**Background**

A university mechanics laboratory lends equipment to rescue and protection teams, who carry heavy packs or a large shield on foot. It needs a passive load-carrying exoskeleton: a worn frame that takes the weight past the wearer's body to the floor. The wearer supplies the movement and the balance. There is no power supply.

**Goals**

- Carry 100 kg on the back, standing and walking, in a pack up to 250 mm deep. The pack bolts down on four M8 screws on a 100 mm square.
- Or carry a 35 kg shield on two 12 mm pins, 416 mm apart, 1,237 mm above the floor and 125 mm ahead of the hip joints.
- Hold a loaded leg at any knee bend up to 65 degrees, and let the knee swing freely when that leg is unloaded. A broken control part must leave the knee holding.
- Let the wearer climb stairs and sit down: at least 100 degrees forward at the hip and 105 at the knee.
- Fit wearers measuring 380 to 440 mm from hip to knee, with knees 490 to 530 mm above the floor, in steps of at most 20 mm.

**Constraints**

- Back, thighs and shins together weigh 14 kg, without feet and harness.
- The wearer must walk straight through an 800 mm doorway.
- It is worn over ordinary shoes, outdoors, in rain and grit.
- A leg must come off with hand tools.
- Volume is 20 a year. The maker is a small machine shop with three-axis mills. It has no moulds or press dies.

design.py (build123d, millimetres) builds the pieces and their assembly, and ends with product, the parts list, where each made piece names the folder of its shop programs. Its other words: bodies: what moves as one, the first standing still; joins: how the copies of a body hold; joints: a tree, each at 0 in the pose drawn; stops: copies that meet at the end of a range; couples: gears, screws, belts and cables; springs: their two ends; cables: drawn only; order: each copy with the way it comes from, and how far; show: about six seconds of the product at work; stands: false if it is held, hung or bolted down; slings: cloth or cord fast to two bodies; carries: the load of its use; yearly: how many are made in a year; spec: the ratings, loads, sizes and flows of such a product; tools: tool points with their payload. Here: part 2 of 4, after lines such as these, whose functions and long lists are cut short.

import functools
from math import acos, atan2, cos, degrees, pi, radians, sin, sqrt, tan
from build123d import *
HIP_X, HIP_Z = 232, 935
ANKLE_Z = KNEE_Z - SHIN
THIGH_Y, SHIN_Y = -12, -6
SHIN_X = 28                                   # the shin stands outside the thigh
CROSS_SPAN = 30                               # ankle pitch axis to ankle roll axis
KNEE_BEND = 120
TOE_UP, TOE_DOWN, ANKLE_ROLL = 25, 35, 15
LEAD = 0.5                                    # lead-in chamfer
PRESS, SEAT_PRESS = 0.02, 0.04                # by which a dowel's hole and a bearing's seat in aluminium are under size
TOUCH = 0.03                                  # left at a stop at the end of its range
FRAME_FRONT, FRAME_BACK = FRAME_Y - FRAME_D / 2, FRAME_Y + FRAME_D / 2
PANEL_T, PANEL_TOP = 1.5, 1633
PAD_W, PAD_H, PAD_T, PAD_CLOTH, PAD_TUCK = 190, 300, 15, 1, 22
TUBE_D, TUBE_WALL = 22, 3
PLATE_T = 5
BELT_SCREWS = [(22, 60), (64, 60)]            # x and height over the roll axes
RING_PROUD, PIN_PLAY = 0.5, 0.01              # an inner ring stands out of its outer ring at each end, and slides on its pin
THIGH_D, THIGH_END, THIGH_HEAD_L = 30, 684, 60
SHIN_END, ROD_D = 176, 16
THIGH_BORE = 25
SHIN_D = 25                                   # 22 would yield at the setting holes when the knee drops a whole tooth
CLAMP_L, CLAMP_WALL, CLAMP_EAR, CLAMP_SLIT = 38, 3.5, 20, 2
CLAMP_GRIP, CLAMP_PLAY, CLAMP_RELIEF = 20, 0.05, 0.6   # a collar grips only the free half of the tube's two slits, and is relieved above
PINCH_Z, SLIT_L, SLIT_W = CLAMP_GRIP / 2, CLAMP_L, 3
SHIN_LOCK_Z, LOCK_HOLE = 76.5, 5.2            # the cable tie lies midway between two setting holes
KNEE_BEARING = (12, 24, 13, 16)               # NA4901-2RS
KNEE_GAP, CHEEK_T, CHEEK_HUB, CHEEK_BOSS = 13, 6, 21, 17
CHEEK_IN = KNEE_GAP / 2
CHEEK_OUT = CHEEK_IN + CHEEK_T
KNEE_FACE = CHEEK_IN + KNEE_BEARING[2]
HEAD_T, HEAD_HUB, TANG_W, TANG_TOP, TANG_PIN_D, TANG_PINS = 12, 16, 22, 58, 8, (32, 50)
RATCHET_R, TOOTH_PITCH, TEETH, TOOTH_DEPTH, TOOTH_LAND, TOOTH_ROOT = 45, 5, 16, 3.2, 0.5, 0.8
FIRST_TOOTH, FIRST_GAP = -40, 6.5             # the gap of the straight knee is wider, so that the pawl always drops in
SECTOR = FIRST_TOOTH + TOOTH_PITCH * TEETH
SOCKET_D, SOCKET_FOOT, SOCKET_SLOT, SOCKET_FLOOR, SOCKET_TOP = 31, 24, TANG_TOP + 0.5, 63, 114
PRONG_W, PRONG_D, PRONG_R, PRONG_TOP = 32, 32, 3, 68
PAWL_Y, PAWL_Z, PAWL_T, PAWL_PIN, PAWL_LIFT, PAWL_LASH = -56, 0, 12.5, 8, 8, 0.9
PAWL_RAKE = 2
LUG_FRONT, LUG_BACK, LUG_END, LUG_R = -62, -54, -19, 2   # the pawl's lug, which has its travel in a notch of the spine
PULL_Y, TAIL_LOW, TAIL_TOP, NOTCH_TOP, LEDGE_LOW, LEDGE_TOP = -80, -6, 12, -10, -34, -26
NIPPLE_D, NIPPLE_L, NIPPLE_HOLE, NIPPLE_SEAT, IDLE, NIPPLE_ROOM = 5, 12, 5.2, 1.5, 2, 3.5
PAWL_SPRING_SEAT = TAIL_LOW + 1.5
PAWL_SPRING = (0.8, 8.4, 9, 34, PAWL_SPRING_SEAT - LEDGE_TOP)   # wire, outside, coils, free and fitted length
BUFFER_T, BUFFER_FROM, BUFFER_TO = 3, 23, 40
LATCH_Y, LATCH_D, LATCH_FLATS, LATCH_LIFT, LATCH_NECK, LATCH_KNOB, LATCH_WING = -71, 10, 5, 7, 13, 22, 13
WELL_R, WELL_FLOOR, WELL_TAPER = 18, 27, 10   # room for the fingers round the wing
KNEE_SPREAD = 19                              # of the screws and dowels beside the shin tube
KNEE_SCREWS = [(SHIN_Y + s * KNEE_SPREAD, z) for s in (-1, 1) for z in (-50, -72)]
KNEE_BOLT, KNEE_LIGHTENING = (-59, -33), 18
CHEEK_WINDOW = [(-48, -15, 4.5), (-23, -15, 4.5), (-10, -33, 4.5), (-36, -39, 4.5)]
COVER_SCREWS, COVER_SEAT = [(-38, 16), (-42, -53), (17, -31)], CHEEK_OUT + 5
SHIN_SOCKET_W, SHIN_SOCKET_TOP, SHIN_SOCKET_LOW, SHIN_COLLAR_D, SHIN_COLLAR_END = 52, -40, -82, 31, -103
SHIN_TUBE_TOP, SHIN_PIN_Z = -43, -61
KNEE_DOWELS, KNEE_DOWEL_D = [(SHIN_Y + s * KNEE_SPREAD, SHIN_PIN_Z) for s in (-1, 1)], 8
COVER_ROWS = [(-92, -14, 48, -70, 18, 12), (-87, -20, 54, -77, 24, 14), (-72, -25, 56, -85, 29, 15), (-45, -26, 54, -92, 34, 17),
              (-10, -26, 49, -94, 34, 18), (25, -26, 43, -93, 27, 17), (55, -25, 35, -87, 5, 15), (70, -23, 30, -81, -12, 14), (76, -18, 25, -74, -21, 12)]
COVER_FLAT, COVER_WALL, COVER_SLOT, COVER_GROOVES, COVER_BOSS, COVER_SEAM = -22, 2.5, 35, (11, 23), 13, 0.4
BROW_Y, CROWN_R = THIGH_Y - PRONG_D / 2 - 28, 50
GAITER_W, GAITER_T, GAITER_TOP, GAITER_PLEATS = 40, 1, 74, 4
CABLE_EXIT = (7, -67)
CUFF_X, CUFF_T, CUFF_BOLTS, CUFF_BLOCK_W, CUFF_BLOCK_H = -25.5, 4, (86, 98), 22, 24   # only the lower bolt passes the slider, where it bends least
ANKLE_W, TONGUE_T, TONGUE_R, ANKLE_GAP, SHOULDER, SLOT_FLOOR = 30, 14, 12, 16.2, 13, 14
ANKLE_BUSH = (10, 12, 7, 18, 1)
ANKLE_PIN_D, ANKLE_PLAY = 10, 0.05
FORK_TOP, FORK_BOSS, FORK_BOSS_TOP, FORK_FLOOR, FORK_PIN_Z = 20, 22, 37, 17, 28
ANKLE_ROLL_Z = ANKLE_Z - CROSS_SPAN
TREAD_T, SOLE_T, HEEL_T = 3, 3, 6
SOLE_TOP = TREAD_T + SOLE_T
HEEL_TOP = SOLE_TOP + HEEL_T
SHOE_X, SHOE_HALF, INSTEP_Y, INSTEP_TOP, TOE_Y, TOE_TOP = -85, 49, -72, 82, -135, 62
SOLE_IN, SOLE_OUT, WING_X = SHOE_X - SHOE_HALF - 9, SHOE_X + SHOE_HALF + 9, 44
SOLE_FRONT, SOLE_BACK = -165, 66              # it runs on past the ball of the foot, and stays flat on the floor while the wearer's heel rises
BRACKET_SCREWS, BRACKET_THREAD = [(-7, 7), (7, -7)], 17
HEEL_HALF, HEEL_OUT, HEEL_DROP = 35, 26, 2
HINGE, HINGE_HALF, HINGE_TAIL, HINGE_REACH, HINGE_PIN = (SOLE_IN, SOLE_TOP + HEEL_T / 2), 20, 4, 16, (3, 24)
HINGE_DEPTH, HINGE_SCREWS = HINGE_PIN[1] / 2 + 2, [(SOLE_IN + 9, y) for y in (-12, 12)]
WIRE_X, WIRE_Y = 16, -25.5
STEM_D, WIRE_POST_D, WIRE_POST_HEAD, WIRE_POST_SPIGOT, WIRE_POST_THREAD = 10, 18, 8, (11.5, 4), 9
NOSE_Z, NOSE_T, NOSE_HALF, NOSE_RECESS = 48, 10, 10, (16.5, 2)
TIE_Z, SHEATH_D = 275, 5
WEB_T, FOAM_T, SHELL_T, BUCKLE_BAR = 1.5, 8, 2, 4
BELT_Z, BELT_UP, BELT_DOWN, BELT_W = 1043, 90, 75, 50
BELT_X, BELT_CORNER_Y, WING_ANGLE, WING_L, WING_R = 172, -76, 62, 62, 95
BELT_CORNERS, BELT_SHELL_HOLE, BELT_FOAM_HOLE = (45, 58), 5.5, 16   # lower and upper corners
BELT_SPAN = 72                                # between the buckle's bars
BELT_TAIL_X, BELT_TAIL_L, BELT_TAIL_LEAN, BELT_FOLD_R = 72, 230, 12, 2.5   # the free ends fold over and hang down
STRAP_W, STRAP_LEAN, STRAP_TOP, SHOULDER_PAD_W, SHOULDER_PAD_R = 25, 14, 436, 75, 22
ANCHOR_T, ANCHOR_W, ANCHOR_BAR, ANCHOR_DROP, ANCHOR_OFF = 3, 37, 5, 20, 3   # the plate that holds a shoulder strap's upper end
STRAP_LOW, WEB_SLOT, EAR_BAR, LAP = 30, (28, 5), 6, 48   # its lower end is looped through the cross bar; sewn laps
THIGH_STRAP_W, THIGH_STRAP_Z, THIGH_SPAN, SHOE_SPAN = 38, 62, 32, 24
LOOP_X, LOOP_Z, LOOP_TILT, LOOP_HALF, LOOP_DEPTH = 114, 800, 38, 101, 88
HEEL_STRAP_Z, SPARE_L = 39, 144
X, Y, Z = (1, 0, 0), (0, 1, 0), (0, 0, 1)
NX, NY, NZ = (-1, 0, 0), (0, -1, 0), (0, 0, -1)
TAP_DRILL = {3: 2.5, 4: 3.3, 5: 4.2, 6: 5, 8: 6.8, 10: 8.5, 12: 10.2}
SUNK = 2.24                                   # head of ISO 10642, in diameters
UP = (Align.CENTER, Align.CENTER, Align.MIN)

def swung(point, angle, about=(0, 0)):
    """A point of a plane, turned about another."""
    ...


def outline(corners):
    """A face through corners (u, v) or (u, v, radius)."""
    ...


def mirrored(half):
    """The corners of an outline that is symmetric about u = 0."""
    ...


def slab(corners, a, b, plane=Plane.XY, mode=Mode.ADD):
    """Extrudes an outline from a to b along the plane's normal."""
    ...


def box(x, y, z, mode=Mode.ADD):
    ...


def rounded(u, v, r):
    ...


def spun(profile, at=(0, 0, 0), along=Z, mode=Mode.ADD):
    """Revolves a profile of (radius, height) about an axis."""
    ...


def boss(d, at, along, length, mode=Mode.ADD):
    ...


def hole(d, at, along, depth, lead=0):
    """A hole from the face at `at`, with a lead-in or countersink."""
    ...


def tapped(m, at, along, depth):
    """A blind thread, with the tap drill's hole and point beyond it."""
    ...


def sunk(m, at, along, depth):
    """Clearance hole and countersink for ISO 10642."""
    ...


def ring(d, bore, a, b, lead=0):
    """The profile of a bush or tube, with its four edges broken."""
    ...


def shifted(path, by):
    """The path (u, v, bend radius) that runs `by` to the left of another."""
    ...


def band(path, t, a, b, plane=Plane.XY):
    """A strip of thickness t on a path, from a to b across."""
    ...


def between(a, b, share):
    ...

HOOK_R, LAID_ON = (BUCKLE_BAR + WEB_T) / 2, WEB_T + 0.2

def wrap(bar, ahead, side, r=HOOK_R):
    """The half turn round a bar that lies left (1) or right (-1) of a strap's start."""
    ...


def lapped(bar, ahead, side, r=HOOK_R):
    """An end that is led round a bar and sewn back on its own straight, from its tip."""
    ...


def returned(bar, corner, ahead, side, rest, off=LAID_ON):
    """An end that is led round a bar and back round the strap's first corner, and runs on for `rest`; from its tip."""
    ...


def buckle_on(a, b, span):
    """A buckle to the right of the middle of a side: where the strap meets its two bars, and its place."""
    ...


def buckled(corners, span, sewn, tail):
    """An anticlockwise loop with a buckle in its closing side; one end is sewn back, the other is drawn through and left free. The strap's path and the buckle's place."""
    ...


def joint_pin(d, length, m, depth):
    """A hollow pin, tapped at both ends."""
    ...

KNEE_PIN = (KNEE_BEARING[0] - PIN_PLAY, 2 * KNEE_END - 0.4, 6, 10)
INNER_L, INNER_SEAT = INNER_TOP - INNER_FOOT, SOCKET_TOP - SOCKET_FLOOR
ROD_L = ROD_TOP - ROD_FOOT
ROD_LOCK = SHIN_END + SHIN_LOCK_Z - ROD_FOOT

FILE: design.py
def make_shin_rod():
    """Plain where it bends: the lock screw's thread lies deep in the tube, fore and aft."""
    with BuildPart() as part:
        Cylinder(ROD_D / 2, ROD_L, align=UP)
        hole(5, (0, ROD_D / 2, ROD_LOCK), NY, ROD_D)
        hole(5 - PRESS, (ROD_D / 2, 0, FORK_PIN_Z - FORK_FLOOR), NX, ROD_D)
    return part.part


def clamp_sizes(d):
    """Half the width over the flats, and where the pinch screw and the ear's end lie behind the axis."""
    return d / 2 + CLAMP_WALL - 0.5, d / 2 + 6.5, d / 2 + 13


def clamp_collar(d):
    """Nothing but its M6 pinch screw crosses its slit, which has 2 to close where 0.5 take up all play."""
    flat, pinch, ear = clamp_sizes(d)
    with BuildPart() as part:
        with BuildSketch() as plan:
            Circle(d / 2 + CLAMP_WALL)
            Rectangle(2 * flat, 2 * d, mode=Mode.INTERSECT)
            with Locations((0, ear / 2)):
                RectangleRounded(CLAMP_EAR, ear, 2)
            fillet([v for v in plan.vertices() if abs(abs(v.X) - CLAMP_EAR / 2) < 1e-6 and v.Y < pinch], 6.5)
        extrude(amount=CLAMP_L)
        hole(d + CLAMP_PLAY, (0, 0, 0), Z, CLAMP_L)
        hole(d + CLAMP_RELIEF, (0, 0, CLAMP_L), NZ, CLAMP_L - CLAMP_GRIP, LEAD)
        box((-CLAMP_SLIT / 2, CLAMP_SLIT / 2), (0, 2 * d), (0, CLAMP_L), Mode.SUBTRACT)
        hole(6, (flat, pinch, PINCH_Z), NX, 2 * flat)
        hole(6.6, (flat, pinch, PINCH_Z), NX, flat)
        hole(11, (flat, pinch, PINCH_Z), NX, flat - CLAMP_EAR / 2 + 1)
    return part.part


def make_thigh_clamp():
    return clamp_collar(THIGH_D)


def make_shin_clamp():
    return clamp_collar(SHIN_D)


# ================================================================ knee
def wheel(r, angle):
    """A point (y, z) of the ratchet, so many degrees below its front."""
    return swung((-r, 0), angle)


def buffer_spot(r, off):
    """A point beside the sector's last edge."""
    return swung((-r, -off), SECTOR)


def bent_spot(along, off):
    """A point of the thigh when the knee is fully bent."""
    return swung((off, along), -KNEE_BEND)


def hook_spot(r, off):
    """A point beside the first tooth's face."""
    return swung((-r, off), FIRST_TOOTH)


PAWL_AXIS = (PAWL_Y, PAWL_Z)
NOTCH_FRONT, NOTCH_BACK = LUG_FRONT - TOUCH, swung((LUG_BACK - LUG_R, LUG_END + LUG_R), PAWL_LIFT, PAWL_AXIS)[0] + LUG_R + TOUCH
LATCH = (LATCH_Y, PAWL_Z + (TAIL_TOP + LATCH_D / 2 + (LATCH_Y - PAWL_Y) * sin(radians(LATCH_LIFT))) / cos(radians(LATCH_LIFT)))
KNEE_STOP = THIGH_Y + PRONG_D / 2 + TOUCH
KNEE_LOW, KNEE_FRONT = -80, -71
KNEE_HEEL = [(SHIN_Y - KNEE_SPREAD - 8, KNEE_LOW, 12), (SHIN_Y + KNEE_SPREAD + 8, KNEE_LOW, 9), (*bent_spot(37, KNEE_STOP), 4)]


def make_thigh_socket():
    """Round for the slider; square where its two prongs hold the tang."""
    r, w, d = SOCKET_D / 2, PRONG_W / 2, PRONG_D / 2
    with BuildPart() as part:
        slab(rounded((-w, w), (-d, d), PRONG_R), SOCKET_FOOT, PRONG_TOP)
        spun([(0, PRONG_TOP), (r, PRONG_TOP), (r, SOCKET_TOP - 1), (r - 1, SOCKET_TOP), (0, SOCKET_TOP)])
        hole(THIGH_BORE + 0.05, (0, 0, SOCKET_TOP), NZ, INNER_SEAT, LEAD)
        box((-HEAD_T / 2 - 0.05, HEAD_T / 2 + 0.05), (-d, d), (SOCKET_FOOT, SOCKET_SLOT), Mode.SUBTRACT)
        for size, heights in ((TANG_PIN_D - PRESS, TANG_PINS), (LOCK_HOLE, CUFF_BOLTS[:1])):
            for z in heights:
                hole(size, (w, 0, z), NX, PRONG_W)
    return part.part


def ratchet_outline():
    teeth, front, back, guard = [], THIGH_Y - TANG_W / 2, THIGH_Y + TANG_W / 2, FIRST_TOOTH - FIRST_GAP
    for k in range(TEETH):
        a = FIRST_TOOTH + k * TOOTH_PITCH
        teeth += [(*wheel(RATCHET_R - TOOTH_DEPTH, a), TOOTH_ROOT), wheel(RATCHET_R, a), wheel(RATCHET_R, a + TOOTH_LAND)]
    return [(back, TANG_TOP, 5), (front, TANG_TOP, 5), (front, 36, 4), wheel(RATCHET_R, guard), wheel(RATCHET_R, guard + TOOTH_LAND), *teeth, (*wheel(RATCHET_R - TOOTH_DEPTH, SECTOR), 0.5),
            (*wheel(HEAD_HUB + 2, SECTOR), 4.5), (HEAD_HUB - 1, -HEAD_HUB, HEAD_HUB - 1), (HEAD_HUB - 1, 9, 12), (back, 21, 8)]


def make_ratchet_head():
    """The thigh's end: hub, tang and a sector of sixteen teeth."""
    with BuildPart() as part:
        slab(ratchet_outline(), -HEAD_T / 2, HEAD_T / 2, Plane.YZ)
        hole(KNEE_BEARING[0] + 0.02, (HEAD_T / 2, 0, 0), NX, HEAD_T, LEAD)
        for z in TANG_PINS:
            hole(TANG_PIN_D - PRESS, (HEAD_T / 2, THIGH_Y, z), NX, HEAD_T)
    return part.part


NIPPLE_SLOT = (NIPPLE_SEAT, NIPPLE_SEAT + IDLE + NIPPLE_ROOM)


def make_pawl():
    """A hook that its two springs hold in the teeth; the wire pulls its tail down to lift it out, or the latch presses it down."""
    nose, clear, eye, tip, r = RATCHET_R - TOOTH_DEPTH + 0.4, RATCHET_R + 3, PAWL_PIN / 2 + 4.5, PULL_Y - 6, NIPPLE_HOLE / 2
    throat = PAWL_LASH + (clear - nose) * tan(radians(PAWL_RAKE))
    with BuildPart() as part:
        slab([(*hook_spot(nose, PAWL_LASH), 0.6), (*hook_spot(nose + 4.6, PAWL_LASH + 5.25), 4), (*hook_spot(nose + 15, PAWL_LASH + 7), 6), (*wheel(clear + 14, -24), 16),
              (PAWL_Y - 7, TAIL_TOP, 3.2), (tip, TAIL_TOP, 5), (tip, TAIL_LOW, 1), (LUG_FRONT, TAIL_LOW, 2.2), (LUG_FRONT, LUG_END, LUG_R),
              (LUG_BACK, LUG_END, LUG_R), (LUG_BACK, -8.5, 3.2), (PAWL_Y + eye, -4, 6), (*wheel(clear + 1, -8), 12), (*wheel(clear + 1, -24), 16), (*hook_spot(clear, throat), 2.2)],
             -PAWL_T / 2, PAWL_T / 2, Plane.YZ)
        hole(PAWL_PIN + 0.1, (PAWL_T / 2, *PAWL_AXIS), NX, PAWL_T, LEAD)
        slab(rounded((PULL_Y - r, PULL_Y + r), (NIPPLE_SLOT[0] - r, NIPPLE_SLOT[1] + r), r), -PAWL_T / 2, PAWL_T / 2, Plane.YZ, Mode.SUBTRACT)
        hole(PAWL_SPRING[1] + 0.6, (0, PULL_Y, TAIL_LOW), Z, PAWL_SPRING_SEAT - TAIL_LOW)
        hole(4, (0, PULL_Y, TAIL_LOW), Z, NIPPLE_SEAT - TAIL_LOW)
    return part.part


LATCH_STUB, LATCH_GROOVE, LATCH_WASHER, WAVE_GAP = 5, (4, 0.75), (5.3, 15, 1.2), 0.7   # DIN 6799 4, ISO 7093 M5, and the room of DIN 137 M5
LATCH_CLIP = -2 * CHEEK_OUT - LATCH_WASHER[2] - WAVE_GAP
LATCH_STEP, LATCH_DISC = 0.3 - 2 * CHEEK_OUT, WELL_FLOOR - CHEEK_OUT


def make_latch_cam():
    """z = 0 is the outer cheek's face. With its wing level a flat faces the pawl's tail and the knee locks; upright, its round holds the pawl out."""
    r, stub, neck, knob, (groove, wide) = LATCH_D / 2 - 0.03, LATCH_STUB / 2, LATCH_NECK / 2, LATCH_KNOB / 2, LATCH_GROOVE
    end, top = LATCH_CLIP - wide - 1.5, LATCH_DISC + LATCH_WING
    with BuildPart() as part:
        spun([(0, top), (knob - 2, top), (knob, top - 2), (knob, LATCH_DISC - COVER_WALL), (neck, LATCH_DISC - COVER_WALL), (neck, 0), (r, 0), (r, LATCH_STEP + LEAD), (r - LEAD, LATCH_STEP),
              (stub, LATCH_STEP), (stub, LATCH_CLIP), (groove / 2, LATCH_CLIP), (groove / 2, LATCH_CLIP - wide), (stub, LATCH_CLIP - wide), (stub, end + 0.3), (stub - 0.3, end), (0, end)])
        for s in (1, -1):
            for heights in ((LATCH_STEP, -CHEEK_T), (LATCH_DISC, top)):
                box((-knob, knob), (s * LATCH_FLATS / 2, s * knob), heights, Mode.SUBTRACT)
    return part.part


def coil(wire, outer, coils, free, fitted):
    with BuildPart() as part:
        spun(ring(outer, outer - 2 * wire, 0, fitted))
    return part.part


def make_pawl_spring():
    return coil(*PAWL_SPRING)


def make_inner_pawl_spring():
    """Stands on the adjuster's end, wound the other way, and seats the pawl if the outer spring fails."""
    return coil(0.6, 5.8, 12, 30, PAWL_SPRING_SEAT - LEDGE_LOW - ADJUSTER_IN)


def make_knee_spine():
    """Spaces the cheeks; carries the buffer, the flexion stop, both pawl stops and the cable's adjuster."""
    clear, ledge = RATCHET_R + 3, PULL_Y - 7
    with BuildPart() as part:
        slab([*KNEE_HEEL, (*bent_spot(CHEEK_HUB, KNEE_STOP), 3), (0, -CHEEK_HUB - 4, 14), (*buffer_spot(CHEEK_HUB, BUFFER_T), 1), (*buffer_spot(clear, BUFFER_T), 3.2), (*wheel(clear + 1, 27), 20),
              (1 - clear, NOTCH_TOP, 1), (NOTCH_BACK, NOTCH_TOP, 1), (NOTCH_BACK, LUG_END - 4, 3.2), (NOTCH_FRONT, LUG_END - 4, 3.2), (NOTCH_FRONT, NOTCH_TOP, 1), (KNEE_FRONT, NOTCH_TOP, 3),
              (KNEE_FRONT, LEDGE_TOP, 3.2), (ledge, LEDGE_TOP, 1), (ledge, LEDGE_LOW, 1), (KNEE_FRONT, LEDGE_LOW, 3.2)], -CHEEK_IN, CHEEK_IN, Plane.YZ)
        for y, z in (*KNEE_SCREWS, KNEE_BOLT):
            hole(5.3, (CHEEK_IN, y, z), NX, KNEE_GAP)
        for y, z in KNEE_DOWELS:
            hole(KNEE_DOWEL_D + 0.02, (CHEEK_IN, y, z), NX, KNEE_GAP)
        hole(KNEE_LIGHTENING, (CHEEK_IN, SHIN_Y, SHIN_PIN_Z), NX, KNEE_GAP)
        hole(6, (0, PULL_Y, LEDGE_TOP), NZ, LEDGE_TOP - LEDGE_LOW)
    return part.part


def make_buffer():
    with BuildPart() as part:
        Box(BUFFER_TO - BUFFER_FROM, KNEE_GAP - 1, BUFFER_T, align=UP)
    return part.part


@functools.cache
def make_left_cheek():
    """The cheek whose boss points to the wearer's left, on either leg."""
    hub = [(*bent_spot(CHEEK_HUB, KNEE_STOP), 4.5), (CHEEK_HUB, -5, 8), (CHEEK_HUB, CHEEK_HUB, CHEEK_HUB), (-30, CHEEK_HUB, 9), (-42, 25, 9),
           (LATCH_Y - 10, 25, 9), (LATCH_Y - 10, 11, 9), (KNEE_FRONT, 0, 9), (KNEE_FRONT, LEDGE_LOW, 14)]
    with BuildPart() as part:
        slab(KNEE_HEEL + hub, CHEEK_IN, CHEEK_OUT, Plane.YZ)
        boss(2 * CHEEK_BOSS, (CHEEK_OUT, 0, 0), X, KNEE_FACE - CHEEK_OUT)
        hole(KNEE_BEARING[1] - SEAT_PRESS, (KNEE_FACE, 0, 0), NX, KNEE_BEARING[2], LEAD)
        slab(CHEEK_WINDOW, CHEEK_IN, CHEEK_OUT, Plane.YZ, Mode.SUBTRACT)
        for d, spots in ((5.3, (*KNEE_SCREWS, KNEE_BOLT)), (KNEE_DOWEL_D + 0.02, KNEE_DOWELS), (4, COVER_SCREWS), (PAWL_PIN - PRESS, [PAWL_AXIS]), (LATCH_D, [LATCH]),
                         (KNEE_LIGHTENING, [(SHIN_Y, SHIN_PIN_Z)])):
            for y, z in spots:
                hole(d, (CHEEK_OUT, y, z), NX, CHEEK_T)
    return part.part


def make_right_cheek():
    return mirror(make_left_cheek(), Plane.YZ)


def make_knee_pin():
    return joint_pin(*KNEE_PIN)


SHIN_FACE, SHIN_THREAD = CHEEK_OUT - SHIN_X, 12
SHIN_ACROSS = SHIN_COLLAR_D / 2 + 0.5 - SHIN_FACE


def make_shin_socket():
    """About the shin's axis, at the knee's heights."""
    w, r = SHIN_SOCKET_W / 2, SHIN_COLLAR_D / 2
    with BuildPart() as part:
        slab([(SHIN_FACE, -w, 1), (5, -w, 4), (r + 0.5, -8, 6), (r + 0.5, 8, 6), (5, w, 4), (SHIN_FACE, w, 1)], SHIN_SOCKET_LOW, SHIN_SOCKET_TOP)
        boss(SHIN_COLLAR_D - 1, (0, 0, SHIN_COLLAR_END), Z, SHIN_SOCKET_LOW - SHIN_COLLAR_END)
        hole(SHIN_D + 0.05, (0, 0, SHIN_COLLAR_END), Z, SHIN_TUBE_TOP - SHIN_COLLAR_END, LEAD)
        hole(6 - PRESS, (SHIN_FACE, 0, SHIN_PIN_Z), X, SHIN_ACROSS)
        for y, z in KNEE_DOWELS:
            hole(KNEE_DOWEL_D - PRESS, (SHIN_FACE, y - SHIN_Y, z), X, SHIN_ACROSS)
        for y, z in KNEE_SCREWS:
            tapped(5, (SHIN_FACE, y - SHIN_Y, z), X, SHIN_THREAD)
    return part.part


@functools.cache
def cover_body(inset):
    """The cover's outer form, or what lies `inset` within it; the side toward the wearer is flat."""
    sections = []
    for k, (z, x0, x1, y0, y1, r) in enumerate(COVER_ROWS):
        lift = {0: 1, 1: 0.5, len(COVER_ROWS) - 2: -0.5, len(COVER_ROWS) - 1: -1}.get(k, 0) * inset
        sections.append(Plane.XY.offset(z + lift) * outline(rounded((x0 + inset, x1 - inset), (y0 + inset, y1 - inset), r - inset)))
    brow, crown, far = BROW_Y - inset, CROWN_R - inset, 120
    with BuildPart() as part:
        add(Solid.make_loft([face.outer_wire() for face in sections]))
        split(bisect_by=Plane.YZ.offset(COVER_FLAT + inset))
        slab([(brow, far), (brow, crown), (crown, crown, crown), (crown, -far), (far, -far), (far, far)], -far, far, Plane.YZ, Mode.SUBTRACT)
    return part.solid()


def finger_well(wall=0, deep=40):
    """The well round the latch's wing, open to the front; or its outside with a wall."""
    (y, z), radii = LATCH, {WELL_FLOOR - wall: WELL_R + wall, WELL_FLOOR - wall + deep: WELL_R + wall + deep * tan(radians(WELL_TAPER))}
    return Solid.make_loft([(Plane.YZ.offset(x) * outline([(y - deep, z - r), (y + r, z - r, r), (y + r, z + r, r), (y - deep, z + r)])).outer_wire() for x, r in radii.items()])


def cover_half(way):
    """The outer (1) or inner (-1) shell of the left knee."""
    slot, collar, gap, far = COVER_SLOT / 2, SHIN_COLLAR_D / 2 + 1, SHEATH_D / 2 + 3, 120
    sweep_room = [(THIGH_Y - slot, 0), (BROW_Y, CROWN_R - 2 * COVER_WALL), (BROW_Y, far), (far, far), bent_spot(far, THIGH_Y + slot), bent_spot(0, THIGH_Y + slot)]
    outside, within, inside, skin = (cover_body(inset) for inset in (0, COVER_WALL / 2, COVER_WALL, 1))
    with BuildPart() as part:
        add(outside)
        add(inside, mode=Mode.SUBTRACT)
        box((way * COVER_SEAM / 2, -way * far), (-far, far), (-far, far), Mode.SUBTRACT)
        for y, z in COVER_SCREWS:
            add(Solid.make_cylinder(COVER_BOSS / 2, far, Plane((way * CHEEK_OUT, y, z), z_dir=(way, 0, 0))) & within)
            hole(4.5, (way * CHEEK_OUT, y, z), (way, 0, 0), far)
            hole(8.5, (way * COVER_SEAT, y, z), (way, 0, 0), far)
        slab(sweep_room, -slot, slot, Plane.YZ, Mode.SUBTRACT)
        if way > 0:
            slab(rounded((-slot, SHIN_X + collar), (SHIN_Y - collar, SHIN_Y + collar), collar), -far, SHIN_SOCKET_LOW, mode=Mode.SUBTRACT)
            slab(rounded((-slot, CABLE_EXIT[0] + gap), (CABLE_EXIT[1] - gap, CABLE_EXIT[1] + gap), gap), -far, SHIN_SOCKET_LOW, mode=Mode.SUBTRACT)   # open to the seam: the shell comes off past the cable
            add(finger_well(COVER_WALL) & within)
            add(finger_well(), mode=Mode.SUBTRACT)
            hole(LATCH_KNOB + 1, (CHEEK_OUT, *LATCH), X, far)
            for x in COVER_GROOVES:
                add(Solid.make_box(3, 30, 112, Plane((x - 1.5, -106, -62))) - skin, mode=Mode.SUBTRACT)
        else:
            hole(2 * CHEEK_BOSS + 1, (0, 0, 0), NX, far)
    return part.part


@functools.cache
def make_outer_cover_left():
    return cover_half(1)


@functools.cache
def make_inner_cover_left():
    return cover_half(-1)


def make_outer_cover_right():
    return mirror(make_outer_cover_left(), Plane.YZ)


def make_inner_cover_right():
    return mirror(make_inner_cover_left(), Plane.YZ)


def gaiter_path():
    """From the cover's brow down and up in pleats to the thigh socket's front; 157 of cloth lie free between the two, where the bent knee spans 141."""
    legs, low, high = 2 * GAITER_PLEATS, CROWN_R + GAITER_T, GAITER_TOP - GAITER_T / 2
    first, last = BROW_Y + GAITER_T / 2, THIGH_Y - PRONG_D / 2 - GAITER_T / 2
    pitch = (last - first) / (legs - 1)
    folds = [(first + (k + n) * pitch, high if k % 2 else low, pitch / 2) for k in range(legs - 1) for n in (0, 1)]
    return [(first, PRONG_TOP), *folds, (last, PRONG_TOP)]


def make_gaiter():
    return strap(gaiter_path(), GAITER_T, GAITER_W)


CUFF_BLOCK_Z = sum(CUFF_BOLTS) / 2


def make_cuff_block():
    """A saddle on the thigh socket."""
    with BuildPart() as part:
        slab(rounded((CUFF_X, -SOCKET_D / 2 + 4.5), (-CUFF_BLOCK_W / 2, CUFF_BLOCK_W / 2), 1), -CUFF_BLOCK_H / 2, CUFF_BLOCK_H / 2)
        hole(SOCKET_D, (0, 0, CUFF_BLOCK_H / 2), NZ, CUFF_BLOCK_H)
        for d, z in zip((LOCK_HOLE, 5), CUFF_BOLTS):
            hole(d, (CUFF_X, 0, z - CUFF_BLOCK_Z), X, -CUFF_X)
    return part.part


CUFF_R, CUFF_FLAT, CUFF_WRAP = 66, 13, 40
CUFF_RIVETS = (-9, 9)
THIGH_LINE = CUFF_X - CUFF_T - WEB_T / 2
THIGH_LOOP = [(THIGH_LINE, -46, 20), (THIGH_LINE, CUFF_FLAT + CUFF_R, CUFF_R), (THIGH_LINE - 140, CUFF_FLAT + CUFF_R, CUFF_R), (THIGH_LINE - 140, -60, 60), (THIGH_LINE - 62, -80, 20)]
THIGH_PATH, THIGH_BUCKLE = buckled(THIGH_LOOP, THIGH_SPAN, 30, 56)
CUFF_CORNER = (THIGH_LINE, CUFF_FLAT + CUFF_R * tan(radians(CUFF_WRAP / 2)))
CUFF_LINE = [(THIGH_LINE, -CUFF_FLAT), (*CUFF_CORNER, CUFF_R), swung((THIGH_LINE, CUFF_FLAT + 0.01), CUFF_WRAP, (THIGH_LINE - CUFF_R, CUFF_FLAT))]
CUFF_PATH, CUFF_PAD_T = shifted(CUFF_LINE, -(WEB_T + CUFF_T) / 2), 5
CUFF_PAD_PATH = shifted(CUFF_LINE, (WEB_T + CUFF_PAD_T) / 2)
CUFF_TOP = CUFF_BLOCK_Z + CUFF_BLOCK_H / 2 - THIGH_STRAP_Z
CUFF_TAB = [(-CUFF_FLAT, 0), (CUFF_FLAT - 2, 0), (CUFF_FLAT - 2, CUFF_TOP, 5), (-CUFF_FLAT, CUFF_TOP, 5)]


@functools.cache
def make_cuff_left():
    """About the thigh strap's height, with a tab up to the saddle."""
    with BuildPart() as part:
        band(CUFF_PATH, CUFF_T, -THIGH_STRAP_W / 2, THIGH_STRAP_W / 2)
        slab(CUFF_TAB, CUFF_X - CUFF_T, CUFF_X, Plane.YZ)
        for z in CUFF_BOLTS:
            hole(5.5, (CUFF_X, 0, z - THIGH_STRAP_Z), NX, CUFF_T)
        for z in CUFF_RIVETS:
            hole(4.1, (CUFF_X, 0, z), NX, CUFF_T)
    return part.part


def make_cuff_right():
    return mirror(make_cuff_left(), Plane.YZ)


def strap(path, t, width, holes=()):
    """A flat strap on its path; holes are (diameter, place, direction)."""
    with BuildPart() as part:
        band(path, t, -width / 2, width / 2)
        for d, at, along in holes:
            hole(d, Vector(at) - Vector(along) * 8, along, 16)
    return part.part


def make_thigh_strap():
    return strap(THIGH_PATH, WEB_T, THIGH_STRAP_W, [(4.5, (THIGH_LINE, 0, z), X) for z in CUFF_RIVETS])


def make_cuff_pad():
    return strap(CUFF_PAD_PATH, CUFF_PAD_T, THIGH_STRAP_W, [(10, (THIGH_LINE, 0, z), X) for z in CUFF_RIVETS])


# ================================================================ ankle and foot
def cheek_end(left, right, radius, way):
    """A cheek's end, below (-1) or above (1) its pin: two flanks that lie on the cross's shoulder at the ends of the range."""
    h, w, a, b = SHOULDER - TOUCH, ANKLE_W / 2, radians(left), radians(right)
    u = h * (cos(a) - cos(b)) / sin(a + b)
    return [(-w, way * (h - w * sin(a)) / cos(a), 1), (u, way * (h - u * sin(b)) / cos(b), radius), (w, way * (h - w * sin(b)) / cos(b), 1)]


def make_ankle_fork():
    """About the pitch axis."""
    w = ANKLE_W / 2
    with BuildPart() as part:
        slab(cheek_end(TOE_UP, TOE_DOWN, 16, -1) + [(w, FORK_TOP - 10, 10), (w - 3, FORK_TOP), (3 - w, FORK_TOP), (-w, FORK_TOP - 10, 10)], -w, w, Plane.YZ)
        boss(FORK_BOSS, (0, 0, FORK_TOP), Z, FORK_BOSS_TOP - FORK_TOP)
        box((-ANKLE_GAP / 2, ANKLE_GAP / 2), (-w, w), (-ANKLE_W, SLOT_FLOOR), Mode.SUBTRACT)
        hole(ROD_D + 0.03, (0, 0, FORK_BOSS_TOP), NZ, FORK_BOSS_TOP - FORK_FLOOR, LEAD)
        hole(ANKLE_PIN_D, (w, 0, 0), NX, ANKLE_W, LEAD)
        hole(5 - PRESS, (w, 0, FORK_PIN_Z), NX, ANKLE_W)
    return part.part


def make_ankle_cross():
    """Midway between its two axes."""
    h, w, t = CROSS_SPAN / 2, ANKLE_W / 2, TONGUE_T / 2
    with BuildPart() as part:
        Box(ANKLE_W, ANKLE_W, CROSS_SPAN - 2 * SHOULDER)
        for plane, way, along in ((Plane.YZ, 1, X), (Plane.XZ, -1, Y)):
            slab([(-TONGUE_R, 0), (TONGUE_R, 0), (TONGUE_R, way * (h + TONGUE_R), TONGUE_R), (-TONGUE_R, way * (h + TONGUE_R), TONGUE_R)], -t, t, plane)
            for s in (1, -1):
                hole(ANKLE_BUSH[1], Vector(along) * s * t + (0, 0, way * h), Vector(along) * -s, t, 0.3)
    return part.part


ANKLE_GROOVE = (8, 1.05)                      # DIN 6799 8
ANKLE_PIN_L = ANKLE_W + 0.1


def make_ankle_pin():
    r, (groove, wide) = (ANKLE_PIN_D - ANKLE_PLAY) / 2, ANKLE_GROOVE
    end = ANKLE_PIN_L + wide + 2
    with BuildPart() as part:
        spun([(0, -2), (6.5, -2), (7, -1.5), (7, 0), (r, 0), (r, ANKLE_PIN_L), (groove / 2, ANKLE_PIN_L), (groove / 2, ANKLE_PIN_L + wide), (r, ANKLE_PIN_L + wide), (r, end - LEAD), (r - LEAD, end), (0, end)])
    return part.part


NOSE_TOP, NOSE_FRONT = NOSE_Z + NOSE_T, WIRE_Y - NOSE_HALF


@functools.cache
def make_ankle_bracket_left():
    """The roll fork on the heel plate, with the nose that holds the cable's adjuster and seats the heel spring."""
    w, inner, outer = ANKLE_W / 2, WIRE_X - NOSE_HALF, WIRE_X + NOSE_HALF
    top = [(x, ANKLE_ROLL_Z + z, r) for x, z, r in cheek_end(ANKLE_ROLL, ANKLE_ROLL, 22, 1)]
    with BuildPart() as part:
        slab([(-w, HEEL_TOP), *top, (w, HEEL_TOP)], -w, w, Plane.XZ)
        slab([(inner, NOSE_Z), (outer, NOSE_Z), (outer, NOSE_TOP, 3), (inner + 4, NOSE_TOP, 1), (inner, NOSE_Z + 4, 1)], w, -NOSE_FRONT, Plane.XZ)
        box((-w, w), (-ANKLE_GAP / 2, ANKLE_GAP / 2), (ANKLE_ROLL_Z - SLOT_FLOOR, ANKLE_Z), Mode.SUBTRACT)
        hole(ANKLE_PIN_D, (0, w, ANKLE_ROLL_Z), NY, ANKLE_W, LEAD)
        hole(6, (WIRE_X, WIRE_Y, NOSE_TOP), NZ, NOSE_T)
        hole(NOSE_RECESS[0], (WIRE_X, WIRE_Y, NOSE_Z), Z, NOSE_RECESS[1])
        for x, y in BRACKET_SCREWS:
            tapped(6, (x, y, HEEL_TOP), Z, BRACKET_THREAD)
    return part.part


def make_ankle_bracket_right():
    return mirror(make_ankle_bracket_left(), Plane.YZ)


def heel_plan(grow=0):
    inner, outer, half, waist = SOLE_IN - HINGE_TAIL - grow, HEEL_OUT + grow, HEEL_HALF + grow, ANKLE_W / 2 + 3 + grow
    return [(inner, -half, 2), (outer, -half, 6), (outer, waist, 6), (SHOE_X + 40, waist, 20), (SHOE_X + 15, half, 20), (inner, half, 2)]


@functools.cache
def make_heel_plate_left():
    """Two ears at its inner end turn on the hinge pins."""
    notch = HINGE_HALF + 0.3
    with BuildPart() as part:
        slab(heel_plan(), SOLE_TOP, HEEL_TOP)
        slab(rounded((SOLE_IN - 2 * HINGE_TAIL, SOLE_IN + HINGE_REACH + 1), (-notch, notch), 2), SOLE_TOP, HEEL_TOP, mode=Mode.SUBTRACT)
        hole(HINGE_PIN[0] + 0.1, (HINGE[0], -HEEL_HALF, HINGE[1]), Y, 2 * HEEL_HALF)
        hole(STEM_D + 1, (WIRE_X, WIRE_Y, SOLE_TOP), Z, HEEL_T)
        for x, y in BRACKET_SCREWS:
            sunk(6, (x, y, SOLE_TOP), Z, HEEL_T)
    return part.part


def make_heel_plate_right():
    return mirror(make_heel_plate_left(), Plane.YZ)


def make_hinge_block():
    """About the hinge's axis."""
    with BuildPart() as part:
        slab(rounded((-HINGE_TAIL, HINGE_REACH), (-HINGE_HALF, HINGE_HALF), 2), -HEEL_T / 2, HEEL_T / 2)
        for s in (1, -1):
            hole(HINGE_PIN[0] - PRESS, (0, s * HINGE_HALF, 0), (0, -s, 0), HINGE_DEPTH)
        with Locations([(x - HINGE[0], y) for x, y in HINGE_SCREWS]):
            Hole(2)
    return part.part


WIRE_POST_STOP = round(swung((WIRE_X + WIRE_POST_D / 2, HEEL_TOP + TOUCH), HEEL_DROP, HINGE)[1], 1)
FOOT_NIPPLE_Z, HEEL_SPRING_SEAT = WIRE_POST_STOP + WIRE_POST_HEAD / 2, WIRE_POST_STOP + WIRE_POST_HEAD
HEEL_SPRING = (2, 16, 7, 41, NOSE_Z + NOSE_RECESS[1] - HEEL_SPRING_SEAT)   # 143 N shut, 96 open


def make_wire_post():
    """Stands on the sole, through the heel plate. Its head anchors the wire, seats the heel spring and stops the plate's opening."""
    stem, head, core, (spigot, high) = STEM_D / 2, WIRE_POST_D / 2, TAP_DRILL[5] / 2, WIRE_POST_SPIGOT
    top = HEEL_SPRING_SEAT + high
    with BuildPart() as part:
        spun([(core, SOLE_TOP), (stem - LEAD, SOLE_TOP), (stem, SOLE_TOP + LEAD), (stem, WIRE_POST_STOP), (head, WIRE_POST_STOP), (head, HEEL_SPRING_SEAT), (spigot / 2, HEEL_SPRING_SEAT),
              (spigot / 2, top - 1), (spigot / 2 - 1, top), (core, top)])
        hole(5, (0, 0, SOLE_TOP), Z, WIRE_POST_THREAD)
        hole(NIPPLE_HOLE, (0, -head, FOOT_NIPPLE_Z), Y, WIRE_POST_D)
    return part.part


def make_heel_spring():
    return coil(*HEEL_SPRING)


SOLE_OUTLINE = [(SOLE_IN, SOLE_FRONT, 16), (SOLE_OUT, SOLE_FRONT, 16), (SOLE_OUT, -54, 10), (WING_X, -46, 14), (WING_X, 29, 14), (SOLE_OUT, 34, 10), (SOLE_OUT, SOLE_BACK, 20), (SOLE_IN, SOLE_BACK, 24)]
STRAP_SLOTS = [(y - STRAP_W / 2 - 1.5, y + STRAP_W / 2 + 1.5) for y in (INSTEP_Y, TOE_Y)]


def sole_layer(t):
    """With two slots for each of the two straps."""
    slab(SOLE_OUTLINE, -t / 2, t / 2)
    for slot in STRAP_SLOTS:
        for s in (1, -1):
            slab(rounded(sorted((SHOE_X + s * (SHOE_HALF - 3.5), SHOE_X + s * (SHOE_HALF + 2))), slot, 1), -t, t, mode=Mode.SUBTRACT)


def make_sole_plate():
    with BuildPart() as part:
        sole_layer(SOLE_T)
        with Locations(HINGE_SCREWS):
            Hole(2.25)
        with Locations((WIRE_X, WIRE_Y)):
            Hole(2.75)
    return part.part


def make_sole_pad():
    """Level with the heel plate and close round it: it keeps grit out of the gap, which never opens above it."""
    with BuildPart() as part:
        sole_layer(HEEL_T)
        slab(heel_plan(0.8), -HEEL_T, HEEL_T, mode=Mode.SUBTRACT)
    return part.part


def make_tread():
    with BuildPart() as part:
        slab(SOLE_OUTLINE, -TREAD_T / 2, TREAD_T / 2)
        for slot in STRAP_SLOTS:
            slab(rounded((SHOE_X - SHOE_HALF - 2, SHOE_X + SHOE_HALF + 2), slot, 1), -TREAD_T, TREAD_T, mode=Mode.SUBTRACT)
        with Locations([*HINGE_SCREWS, (WIRE_X, WIRE_Y)]):
            Hole(5.25)
    return part.part


def shoe_loop(top):
    """Under the sole plate and over the shoe."""
    low = TREAD_T - WEB_T / 2
    return buckled([(-SHOE_HALF, top, 26), (-SHOE_HALF, low, 3), (SHOE_HALF, low, 3), (SHOE_HALF, top, 26)], SHOE_SPAN, 28, top - 26)


(INSTEP_PATH, INSTEP_BUCKLE), (TOE_PATH, TOE_BUCKLE) = shoe_loop(INSTEP_TOP), shoe_loop(TOE_TOP)
HEEL_PATH = mirrored([(SHOE_HALF + WEB_T, INSTEP_Y - STRAP_W / 2), (SHOE_HALF + WEB_T, 64, 45)])


def make_instep_strap():
    """Elastic webbing: it stretches a quarter as the wearer's heel rises off the plate, and draws the plate after it in the swing."""
    return strap(INSTEP_PATH, WEB_T, STRAP_W)


def make_toe_strap():
    """Holds the ball of the foot on the sole."""
    return strap(TOE_PATH, WEB_T, STRAP_W)


def make_heel_strap():
    return strap(HEEL_PATH, WEB_T, STRAP_W)


# ================================================================ harness
BELT_BACK = FRAME_FRONT - PLATE_T - SHELL_T / 2


def wing_spot(along, off=0):
    """A point of the left wing, from where its flat begins."""
    start = WING_R * tan(radians(WING_ANGLE / 2))
    return swung((BELT_X + off, BELT_CORNER_Y - start - along), -WING_ANGLE, (BELT_X, BELT_CORNER_Y))


BELT_PATH = mirrored([wing_spot(WING_L), (BELT_X, BELT_CORNER_Y, WING_R), (BELT_X, BELT_BACK, 100)])

BELT_FOAM_PATH = shifted(BELT_PATH, (SHELL_T + FOAM_T) / 2)
WEB_OFF = (SHELL_T + WEB_T) / 2
BELT_FRONT = wing_spot(WING_L + 5.5, WEB_OFF)
BELT_BAR, BELT_RETURN = (BELT_SPAN / 2, BELT_FRONT[1]), BELT_FRONT[1] - 2 * HOOK_R
BELT_FOLD = (90 + BELT_TAIL_LEAN) / 2         # between the fold and the webbing's length
BELT_FOLD_HALF = BELT_W / 2 / tan(radians(BELT_FOLD))
BELT_WEB_PATH = [(BELT_TAIL_X - BELT_FOLD_HALF, BELT_RETURN), *wrap(BELT_BAR, BELT_FRONT, -1), (*BELT_FRONT, 20), shifted(BELT_PATH, -WEB_OFF)[1], (BELT_X + WEB_OFF, 20)]


def belt_layer(path, t, hole_d):
    with BuildPart() as part:
        band(path, t, -BELT_DOWN, BELT_UP)
        for z, r in zip((-BELT_DOWN, BELT_UP), BELT_CORNERS):
            fillet([e for e in part.edges() if abs(e.length - t) < 1e-3 and abs(e.center().Z - z) < 1e-3], r)
        for x, z in BELT_SCREWS:
            for s in (1, -1):
                hole(hole_d, (s * x, FRAME_FRONT, HIP_Z + z - BELT_Z), NY, 20)
    return part.part


def make_belt_shell():
    return belt_layer(BELT_PATH, SHELL_T, BELT_SHELL_HOLE)


def make_belt_foam():
    return belt_layer(BELT_FOAM_PATH, FOAM_T, BELT_FOAM_HOLE)


@functools.cache
def make_belt_webbing_left():
    """Sewn to the shell and drawn through the buckle; its free end folds over and hangs down."""
    a, w, t = radians(BELT_FOLD), BELT_W / 2, WEB_T / 2
    creep = pi * BELT_FOLD_R / tan(a)         # how far the half turn carries the webbing along the fold
    fold = Plane((BELT_TAIL_X, BELT_RETURN - BELT_FOLD_R, 0), x_dir=Y, z_dir=(cos(a), 0, -sin(a)))
    start = (BELT_TAIL_X + creep * cos(a), -creep * sin(a))
    tail = [swung((start[0] + u, start[1] + v), -2 * BELT_FOLD, start) for u, v in ((BELT_FOLD_HALF, w), (BELT_TAIL_L, w), (BELT_TAIL_L, -w), (-BELT_FOLD_HALF, -w))]
    with BuildPart() as part:
        band(BELT_WEB_PATH, WEB_T, -w, w)
        slab([(BELT_TAIL_X - BELT_FOLD_HALF, w), (BELT_TAIL_X - BELT_FOLD_HALF, -w), (BELT_TAIL_X + BELT_FOLD_HALF, -w)], -BELT_RETURN - t, -BELT_RETURN + t, Plane.XZ)
        section = Plane.XZ * outline(rounded((BELT_FOLD_R - t, BELT_FOLD_R + t), (-w / sin(a), w / sin(a)), 0))
        add(fold * Solid.sweep(section, Edge.make_helix(2 * creep, creep, BELT_FOLD_R), is_frenet=True))
        slab(tail, 2 * BELT_FOLD_R - BELT_RETURN - t, 2 * BELT_FOLD_R - BELT_RETURN + t, Plane.XZ)
    return part.part


def make_belt_webbing_right():
    return mirror(make_belt_webbing_left(), Plane.YZ)


def make_spare_strap():
    with BuildPart() as part:
        slab(rounded((-STRAP_W / 2, STRAP_W / 2), (-SPARE_L, 0), 3), 0, WEB_T)
    return part.part


LOOP_PATH, LOOP_BUCKLE = buckled([(LOOP_HALF, -44, 15), (LOOP_HALF, LOOP_DEPTH, 70), (-LOOP_HALF, LOOP_DEPTH, 75), (-LOOP_HALF, -LOOP_DEPTH, 75), (LOOP_HALF - 60, -LOOP_DEPTH, 25)], THIGH_SPAN, 29, 66)
HANGER_X = BELT_X + WEB_OFF
HANGER_END = swung((LOOP_X + LOOP_HALF + WEB_T, LOOP_Z - THIGH_STRAP_W / 2 + 2), LOOP_TILT, (LOOP_X, LOOP_Z))
HANGER_PATH = [(HANGER_X, BELT_Z - BELT_W / 2 - 2), (HANGER_X, HANGER_END[1] + (HANGER_END[0] - HANGER_X) / tan(radians(LOOP_TILT)), 20), HANGER_END]


def make_thigh_loop():
    return strap(LOOP_PATH, WEB_T, THIGH_STRAP_W)


def make_loop_hanger():
    return strap(HANGER_PATH, WEB_T, STRAP_W)


# The shoulder straps' line: y, and height over the cross bar in its leaning plane. A quick-release buckle under each arm parts it and takes it up
STRAP_FRONT = FRAME_FRONT - PANEL_T - ANCHOR_OFF - ANCHOR_T / 2 + HOOK_R
EAR_R = (EAR_BAR + 1 + WEB_T) / 2
SHOULDER_LINE = [(STRAP_FRONT, STRAP_TOP - ANCHOR_DROP), (STRAP_FRONT, 345, 20), (15, 316, 80), (-82, 240, 90), (-92, 110, 40), (-10, STRAP_LOW, 40), (FRAME_BACK + PLATE_T / 2, STRAP_LOW)]
UPPER_BAR, LOWER_BAR, SHOULDER_BUCKLE = buckle_on(*SHOULDER_LINE[4:6], SHOE_SPAN)
SHOULDER_PATH = lapped(*SHOULDER_LINE[:2], -1) + SHOULDER_LINE[1:5] + returned(UPPER_BAR, SHOULDER_LINE[4], SHOULDER_LINE[3], 1, 26)[::-1]
LOWER_STRAP_PATH = returned(LOWER_BAR, *SHOULDER_LINE[5:], -1, 110) + SHOULDER_LINE[5:6] + lapped(SHOULDER_LINE[6], SHOULDER_LINE[5], -1, EAR_R)[::-1]
PAD_LINE = [between(*SHOULDER_LINE[1:3], 0.25), *SHOULDER_LINE[2:4], between(*SHOULDER_LINE[3:5], 0.75)]
PAD_COVER_PATH, PAD_FOAM_PATH = shifted(PAD_LINE, WEB_T), shifted(PAD_LINE, 1.5 * WEB_T + FOAM_T / 2)


def make_shoulder_strap():
    """Looped through its anchor and round the buckle's bar, and sewn back at both."""
    return strap(SHOULDER_PATH, WEB_T, STRAP_W)


def make_lower_strap():
    """Looped through the cross bar; its free end is drawn through the buckle."""
    return strap(LOWER_STRAP_PATH, WEB_T, STRAP_W)


def make_strap_anchor():
    """About its bolt."""
    w, bar = ANCHOR_W / 2, 1.2 - ANCHOR_DROP
    with BuildPart() as part:
        slab(mirrored([(w, bar - ANCHOR_BAR, 3), (w, -6, 8), (8, 10, 7)]), 0, ANCHOR_T)
        slab(rounded((-WEB_SLOT[0] / 2, WEB_SLOT[0] / 2), (bar, bar + WEB_SLOT[1]), 1.2), 0, ANCHOR_T, mode=Mode.SUBTRACT)
        Hole(3.3)
    return part.part


def shoulder_layer(path, t):
    with BuildPart() as part:
        band(path, t, -SHOULDER_PAD_W / 2, SHOULDER_PAD_W / 2)
        fillet([e for e in part.edges() if abs(e.length - t) < 1e-3], SHOULDER_PAD_R)
    return part.part


def make_shoulder_pad_cover():
    return shoulder_layer(PAD_COVER_PATH, WEB_T)


def make_shoulder_pad():
    return shoulder_layer(PAD_FOAM_PATH, FOAM_T)


PAD_R = (PAD_T + PAD_CLOTH) / 2
BACK_COVER_PATH = mirrored([(PAD_W / 2 - PAD_R - PAD_TUCK, -PAD_CLOTH / 2), (PAD_W / 2, -PAD_CLOTH / 2, PAD_R), (PAD_W / 2, -PAD_CLOTH / 2 - 2 * PAD_R, PAD_R)])


def make_back_pad_cover():
    return strap(BACK_COVER_PATH, PAD_CLOTH, PAD_H)


def make_back_pad():
    with BuildPart() as part:
        Box(PAD_W - 2 * PAD_R, PAD_H, PAD_T, align=UP)
    return part.part


# ================================================================ bought parts
KEY = {3: 2, 4: 2.5, 5: 3, 6: 4, 8: 5, 10: 6}
FLATS = {5: 8, 6: 10, 8: 13, 10: 16, 12: 18}


def shank(m, length):
    return [(m / 2, min(0.6, 0.12 * m) - length), (m / 2 - min(0.6, 0.12 * m), -length), (0, -length)]


def hexagon(flats, a, b, mode=Mode.ADD):
    slab([swung((flats / sqrt(3), 0), 60 * k) for k in range(6)], a, b, mode=mode)


def cap_screw(m, length):
    """ISO 4762"""
    r = {5: 4.25, 6: 5}[m]
    with BuildPart() as part:
        spun([(0, m), (r - 0.08 * m, m), (r, 0.9 * m), (r, 0), (m / 2, 0), *shank(m, length)])
        hexagon(m - 1, 0.45 * m, m, Mode.SUBTRACT)
    return part.part


def button_screw(m, length):
    """ISO 7380"""
    r, h = {3: 2.85, 4: 3.8, 5: 4.75, 6: 5.25, 8: 7, 10: 8.75}[m], 0.55 * m
    with BuildPart() as part:
        spun([(0, h), (0.42 * r, h), (0.9 * r, 0.55 * h, 0.7 * r), (r, 0.15 * h), (r, 0), (m / 2, 0), *shank(m, length)])
        hexagon(KEY[m], 0.4 * h, h, Mode.SUBTRACT)
    return part.part


def sunk_screw(m, length):
    """ISO 10642"""
    with BuildPart() as part:
        spun([(0, 0), (SUNK * m / 2, 0), (m / 2, (1 - SUNK) * m / 2), *shank(m, length)])
        hexagon(KEY[m], -0.44 * m, 0, Mode.SUBTRACT)
    return part.part


def thrust_screw(m, length, pad):
    """Headless, with a flat-faced ball in its tip."""
    # The ball swivels flat onto the lever; it is drawn square to the screw
    with BuildPart() as part:
        spun([(0, 0), (m / 2 - 0.6, 0), (m / 2, -0.6), (m / 2, 2 - length), (pad / 2 + 1, 1 - length), (pad / 2 + 0.4, 1 - length), (pad / 2, -length), (0, -length)])
        hexagon(m / 2, -0.6 * m, 0, Mode.SUBTRACT)
    return part.part


def nut(m, high, collar=0):
    """ISO 4035; with a collar, ISO 7040."""
    r = FLATS[m] / 2
    with BuildPart() as part:
        hexagon(FLATS[m], 0, high)
        if collar:
            spun([(0, high), (0.94 * r, high), (0.8 * r, high + collar), (0, high + collar)])
        hole(m, (0, 0, 0), Z, high + collar)
    return part.part


def washer(bore, d, t):
    with BuildPart() as part:
        spun(ring(d, bore, 0, t))
    return part.part


def dowel(d, length):
    """ISO 2338, or hardened, ISO 8734."""
    with BuildPart() as part:
        spun([(0, 0), (0.4 * d, 0), (d / 2, 0.1 * d), (d / 2, length - 0.1 * d), (0.4 * d, length), (0, length)])
    return part.part


def e_clip(groove, d, t):
    """DIN 6799, open toward +x."""
    with BuildPart() as part:
        spun(ring(d, groove, 0, t))
        box((0, d), (-0.42 * groove, 0.42 * groove), (0, t), Mode.SUBTRACT)
    return part.part


def rivet(d, grip):
    with BuildPart() as part:
        spun([(0, 0.6 * d), (0.6 * d, 0.6 * d, 0.6 * d), (0.87 * d, 0), (d / 2, 0), (d / 2, -grip), (0.87 * d, -grip), (0.6 * d, -grip - 0.6 * d, 0.6 * d), (0, -grip - 0.6 * d)])
    return part.part


def inner_ring(bore, d, wide, race):
    with BuildPart() as part:
        spun(ring(race, bore, -RING_PROUD, wide + RING_PROUD))
    return part.part


def outer_ring(bore, d, wide, race):
    """With its needles and seals."""
    with BuildPart() as part:
        spun([(race / 2 + 0.02, 0.3), (d / 2 - 2, 0.3), (d / 2 - 2, 0), (d / 2, 0), (d / 2, wide), (d / 2 - 2, wide), (d / 2 - 2, wide - 0.3), (race / 2 + 0.02, wide - 0.3)])
    return part.part


def needle_cup(bore, d, wide):
    """ISO 3245, with a full row of needles."""
    with BuildPart() as part:
        spun(ring(d, bore + 0.04, 0, wide, 0.3))
    return part.part


def lip_seal(bore, d, wide):
    """A needle bearing's sealing ring; z = 0 faces the needles."""
    r, heel = bore / 2, d / 2 - 1.5
    with BuildPart() as part:
        spun([(heel, 0), (d / 2 - 0.3, 0), (d / 2, 0.3), (d / 2, wide), (heel, wide), (r, 1), (r, 0.5), (heel, wide / 2)])
    return part.part


def bonded_bush(bore, sleeve, d, length):
    """Rubber vulcanised between two steel sleeves; here with the outer one."""
    with BuildPart() as part:
        spun(ring(d + SEAT_PRESS, sleeve, 1, length - 1))
    return part.part


def bush_sleeve(bore, sleeve, d, length):
    """Its inner sleeve, which stands 1 proud at each end and is clamped."""
    with BuildPart() as part:
        spun(ring(sleeve, bore + 0.1, 0, length))
    return part.part


def flanged_bush(bore, d, length, flange, t):
    """ISO 3547, with the flange's underside at z = 0."""
    with BuildPart() as part:
        spun([(bore / 2, t), (flange / 2, t), (flange / 2, 0), (d / 2, 0), (d / 2, t - length), (bore / 2, t - length)])
    return part.part


def rod_end(m, head, wide, ball, length):
    """ISO 12240-4, male: the bore along y, the shank along z."""
    # The ball swivels in its head; the two are drawn as one
    with BuildPart() as part:
        spun([(0, -wide / 2), (head / 2, -wide / 2, wide / 4), (head / 2, wide / 2, wide / 4), (0, wide / 2)], along=Y)
        spun([(0, -ball / 2), (0.65 * m, -ball / 2), (0.9 * m, -wide / 2), (0.9 * m, wide / 2), (0.65 * m, ball / 2), (0, ball / 2)], along=Y)
        boss(m, (0, 0, head / 2 - 0.35 * m), Z, length - head / 2 + 0.35 * m)
        hole(m + 0.02, (0, -ball / 2, 0), Y, ball)
    return part.part


def shoulder_screw(d, length):
    """ISO 7379; z = 0 is the shoulder's end."""
    m, thread, r, high = {6: (5, 9, 5, 4.5), 8: (6, 11, 6.5, 5.5)}[d]
    under, top = length + 0.2, length + 0.2 + high
    with BuildPart() as part:
        spun([(0, top), (r - 0.4, top), (r, top - 0.4), (r, under), (d / 2, under), (d / 2, 0), (m / 2, 0), *shank(m, thread)])
        hexagon(KEY[m], top - 0.6 * high, top, Mode.SUBTRACT)
    return part.part


def tube_cap():
    """A soft plug, 0.5 larger than the bore; z = 0 is the tube's end."""
    r = TUBE_D / 2 - TUBE_WALL + 0.25
    with BuildPart() as part:
        spun([(0, 3), (TUBE_D / 2, 3, 2), (TUBE_D / 2, 0), (r, 0), (r, -10), (r - 1, -11), (r - 2, -11), (r - 2, 0), (0, 0)])
    return part.part


ADJUSTER_IN, ADJUSTER_OUT = 10, 16


def adjuster():
    """M6 barrel adjuster with its lock ring; z = 0 is the face that it screws into."""
    with BuildPart() as part:
        spun([(1, -ADJUSTER_IN), (3, -ADJUSTER_IN), (3, 0), (4.5, 0), (4.5, 3), (3, 3), (3, 6), (4.5, 6), (4.5, ADJUSTER_OUT), (2.6, ADJUSTER_OUT), (2.6, 8), (1, 8)])
    return part.part


def nipple():
    # The wire passes through it and is gripped by a screw in its end; drawn plain
    with BuildPart() as part:
        Cylinder(NIPPLE_D / 2, NIPPLE_L)
    return part.part


def detent_pin(d, length):
    """Quick-release pin with a knob; z = 0 is its shoulder."""
    # The sprung ball near its tip is drawn pressed in
    r = d / 2 - 0.02
    with BuildPart() as part:
        spun([(0, 9), (9, 9, 2), (9, 5, 1), (5.5, 5), (5.5, 0), (r, 0), (r, 1 - length), (r - 1, -length), (0, -length)])
    return part.part
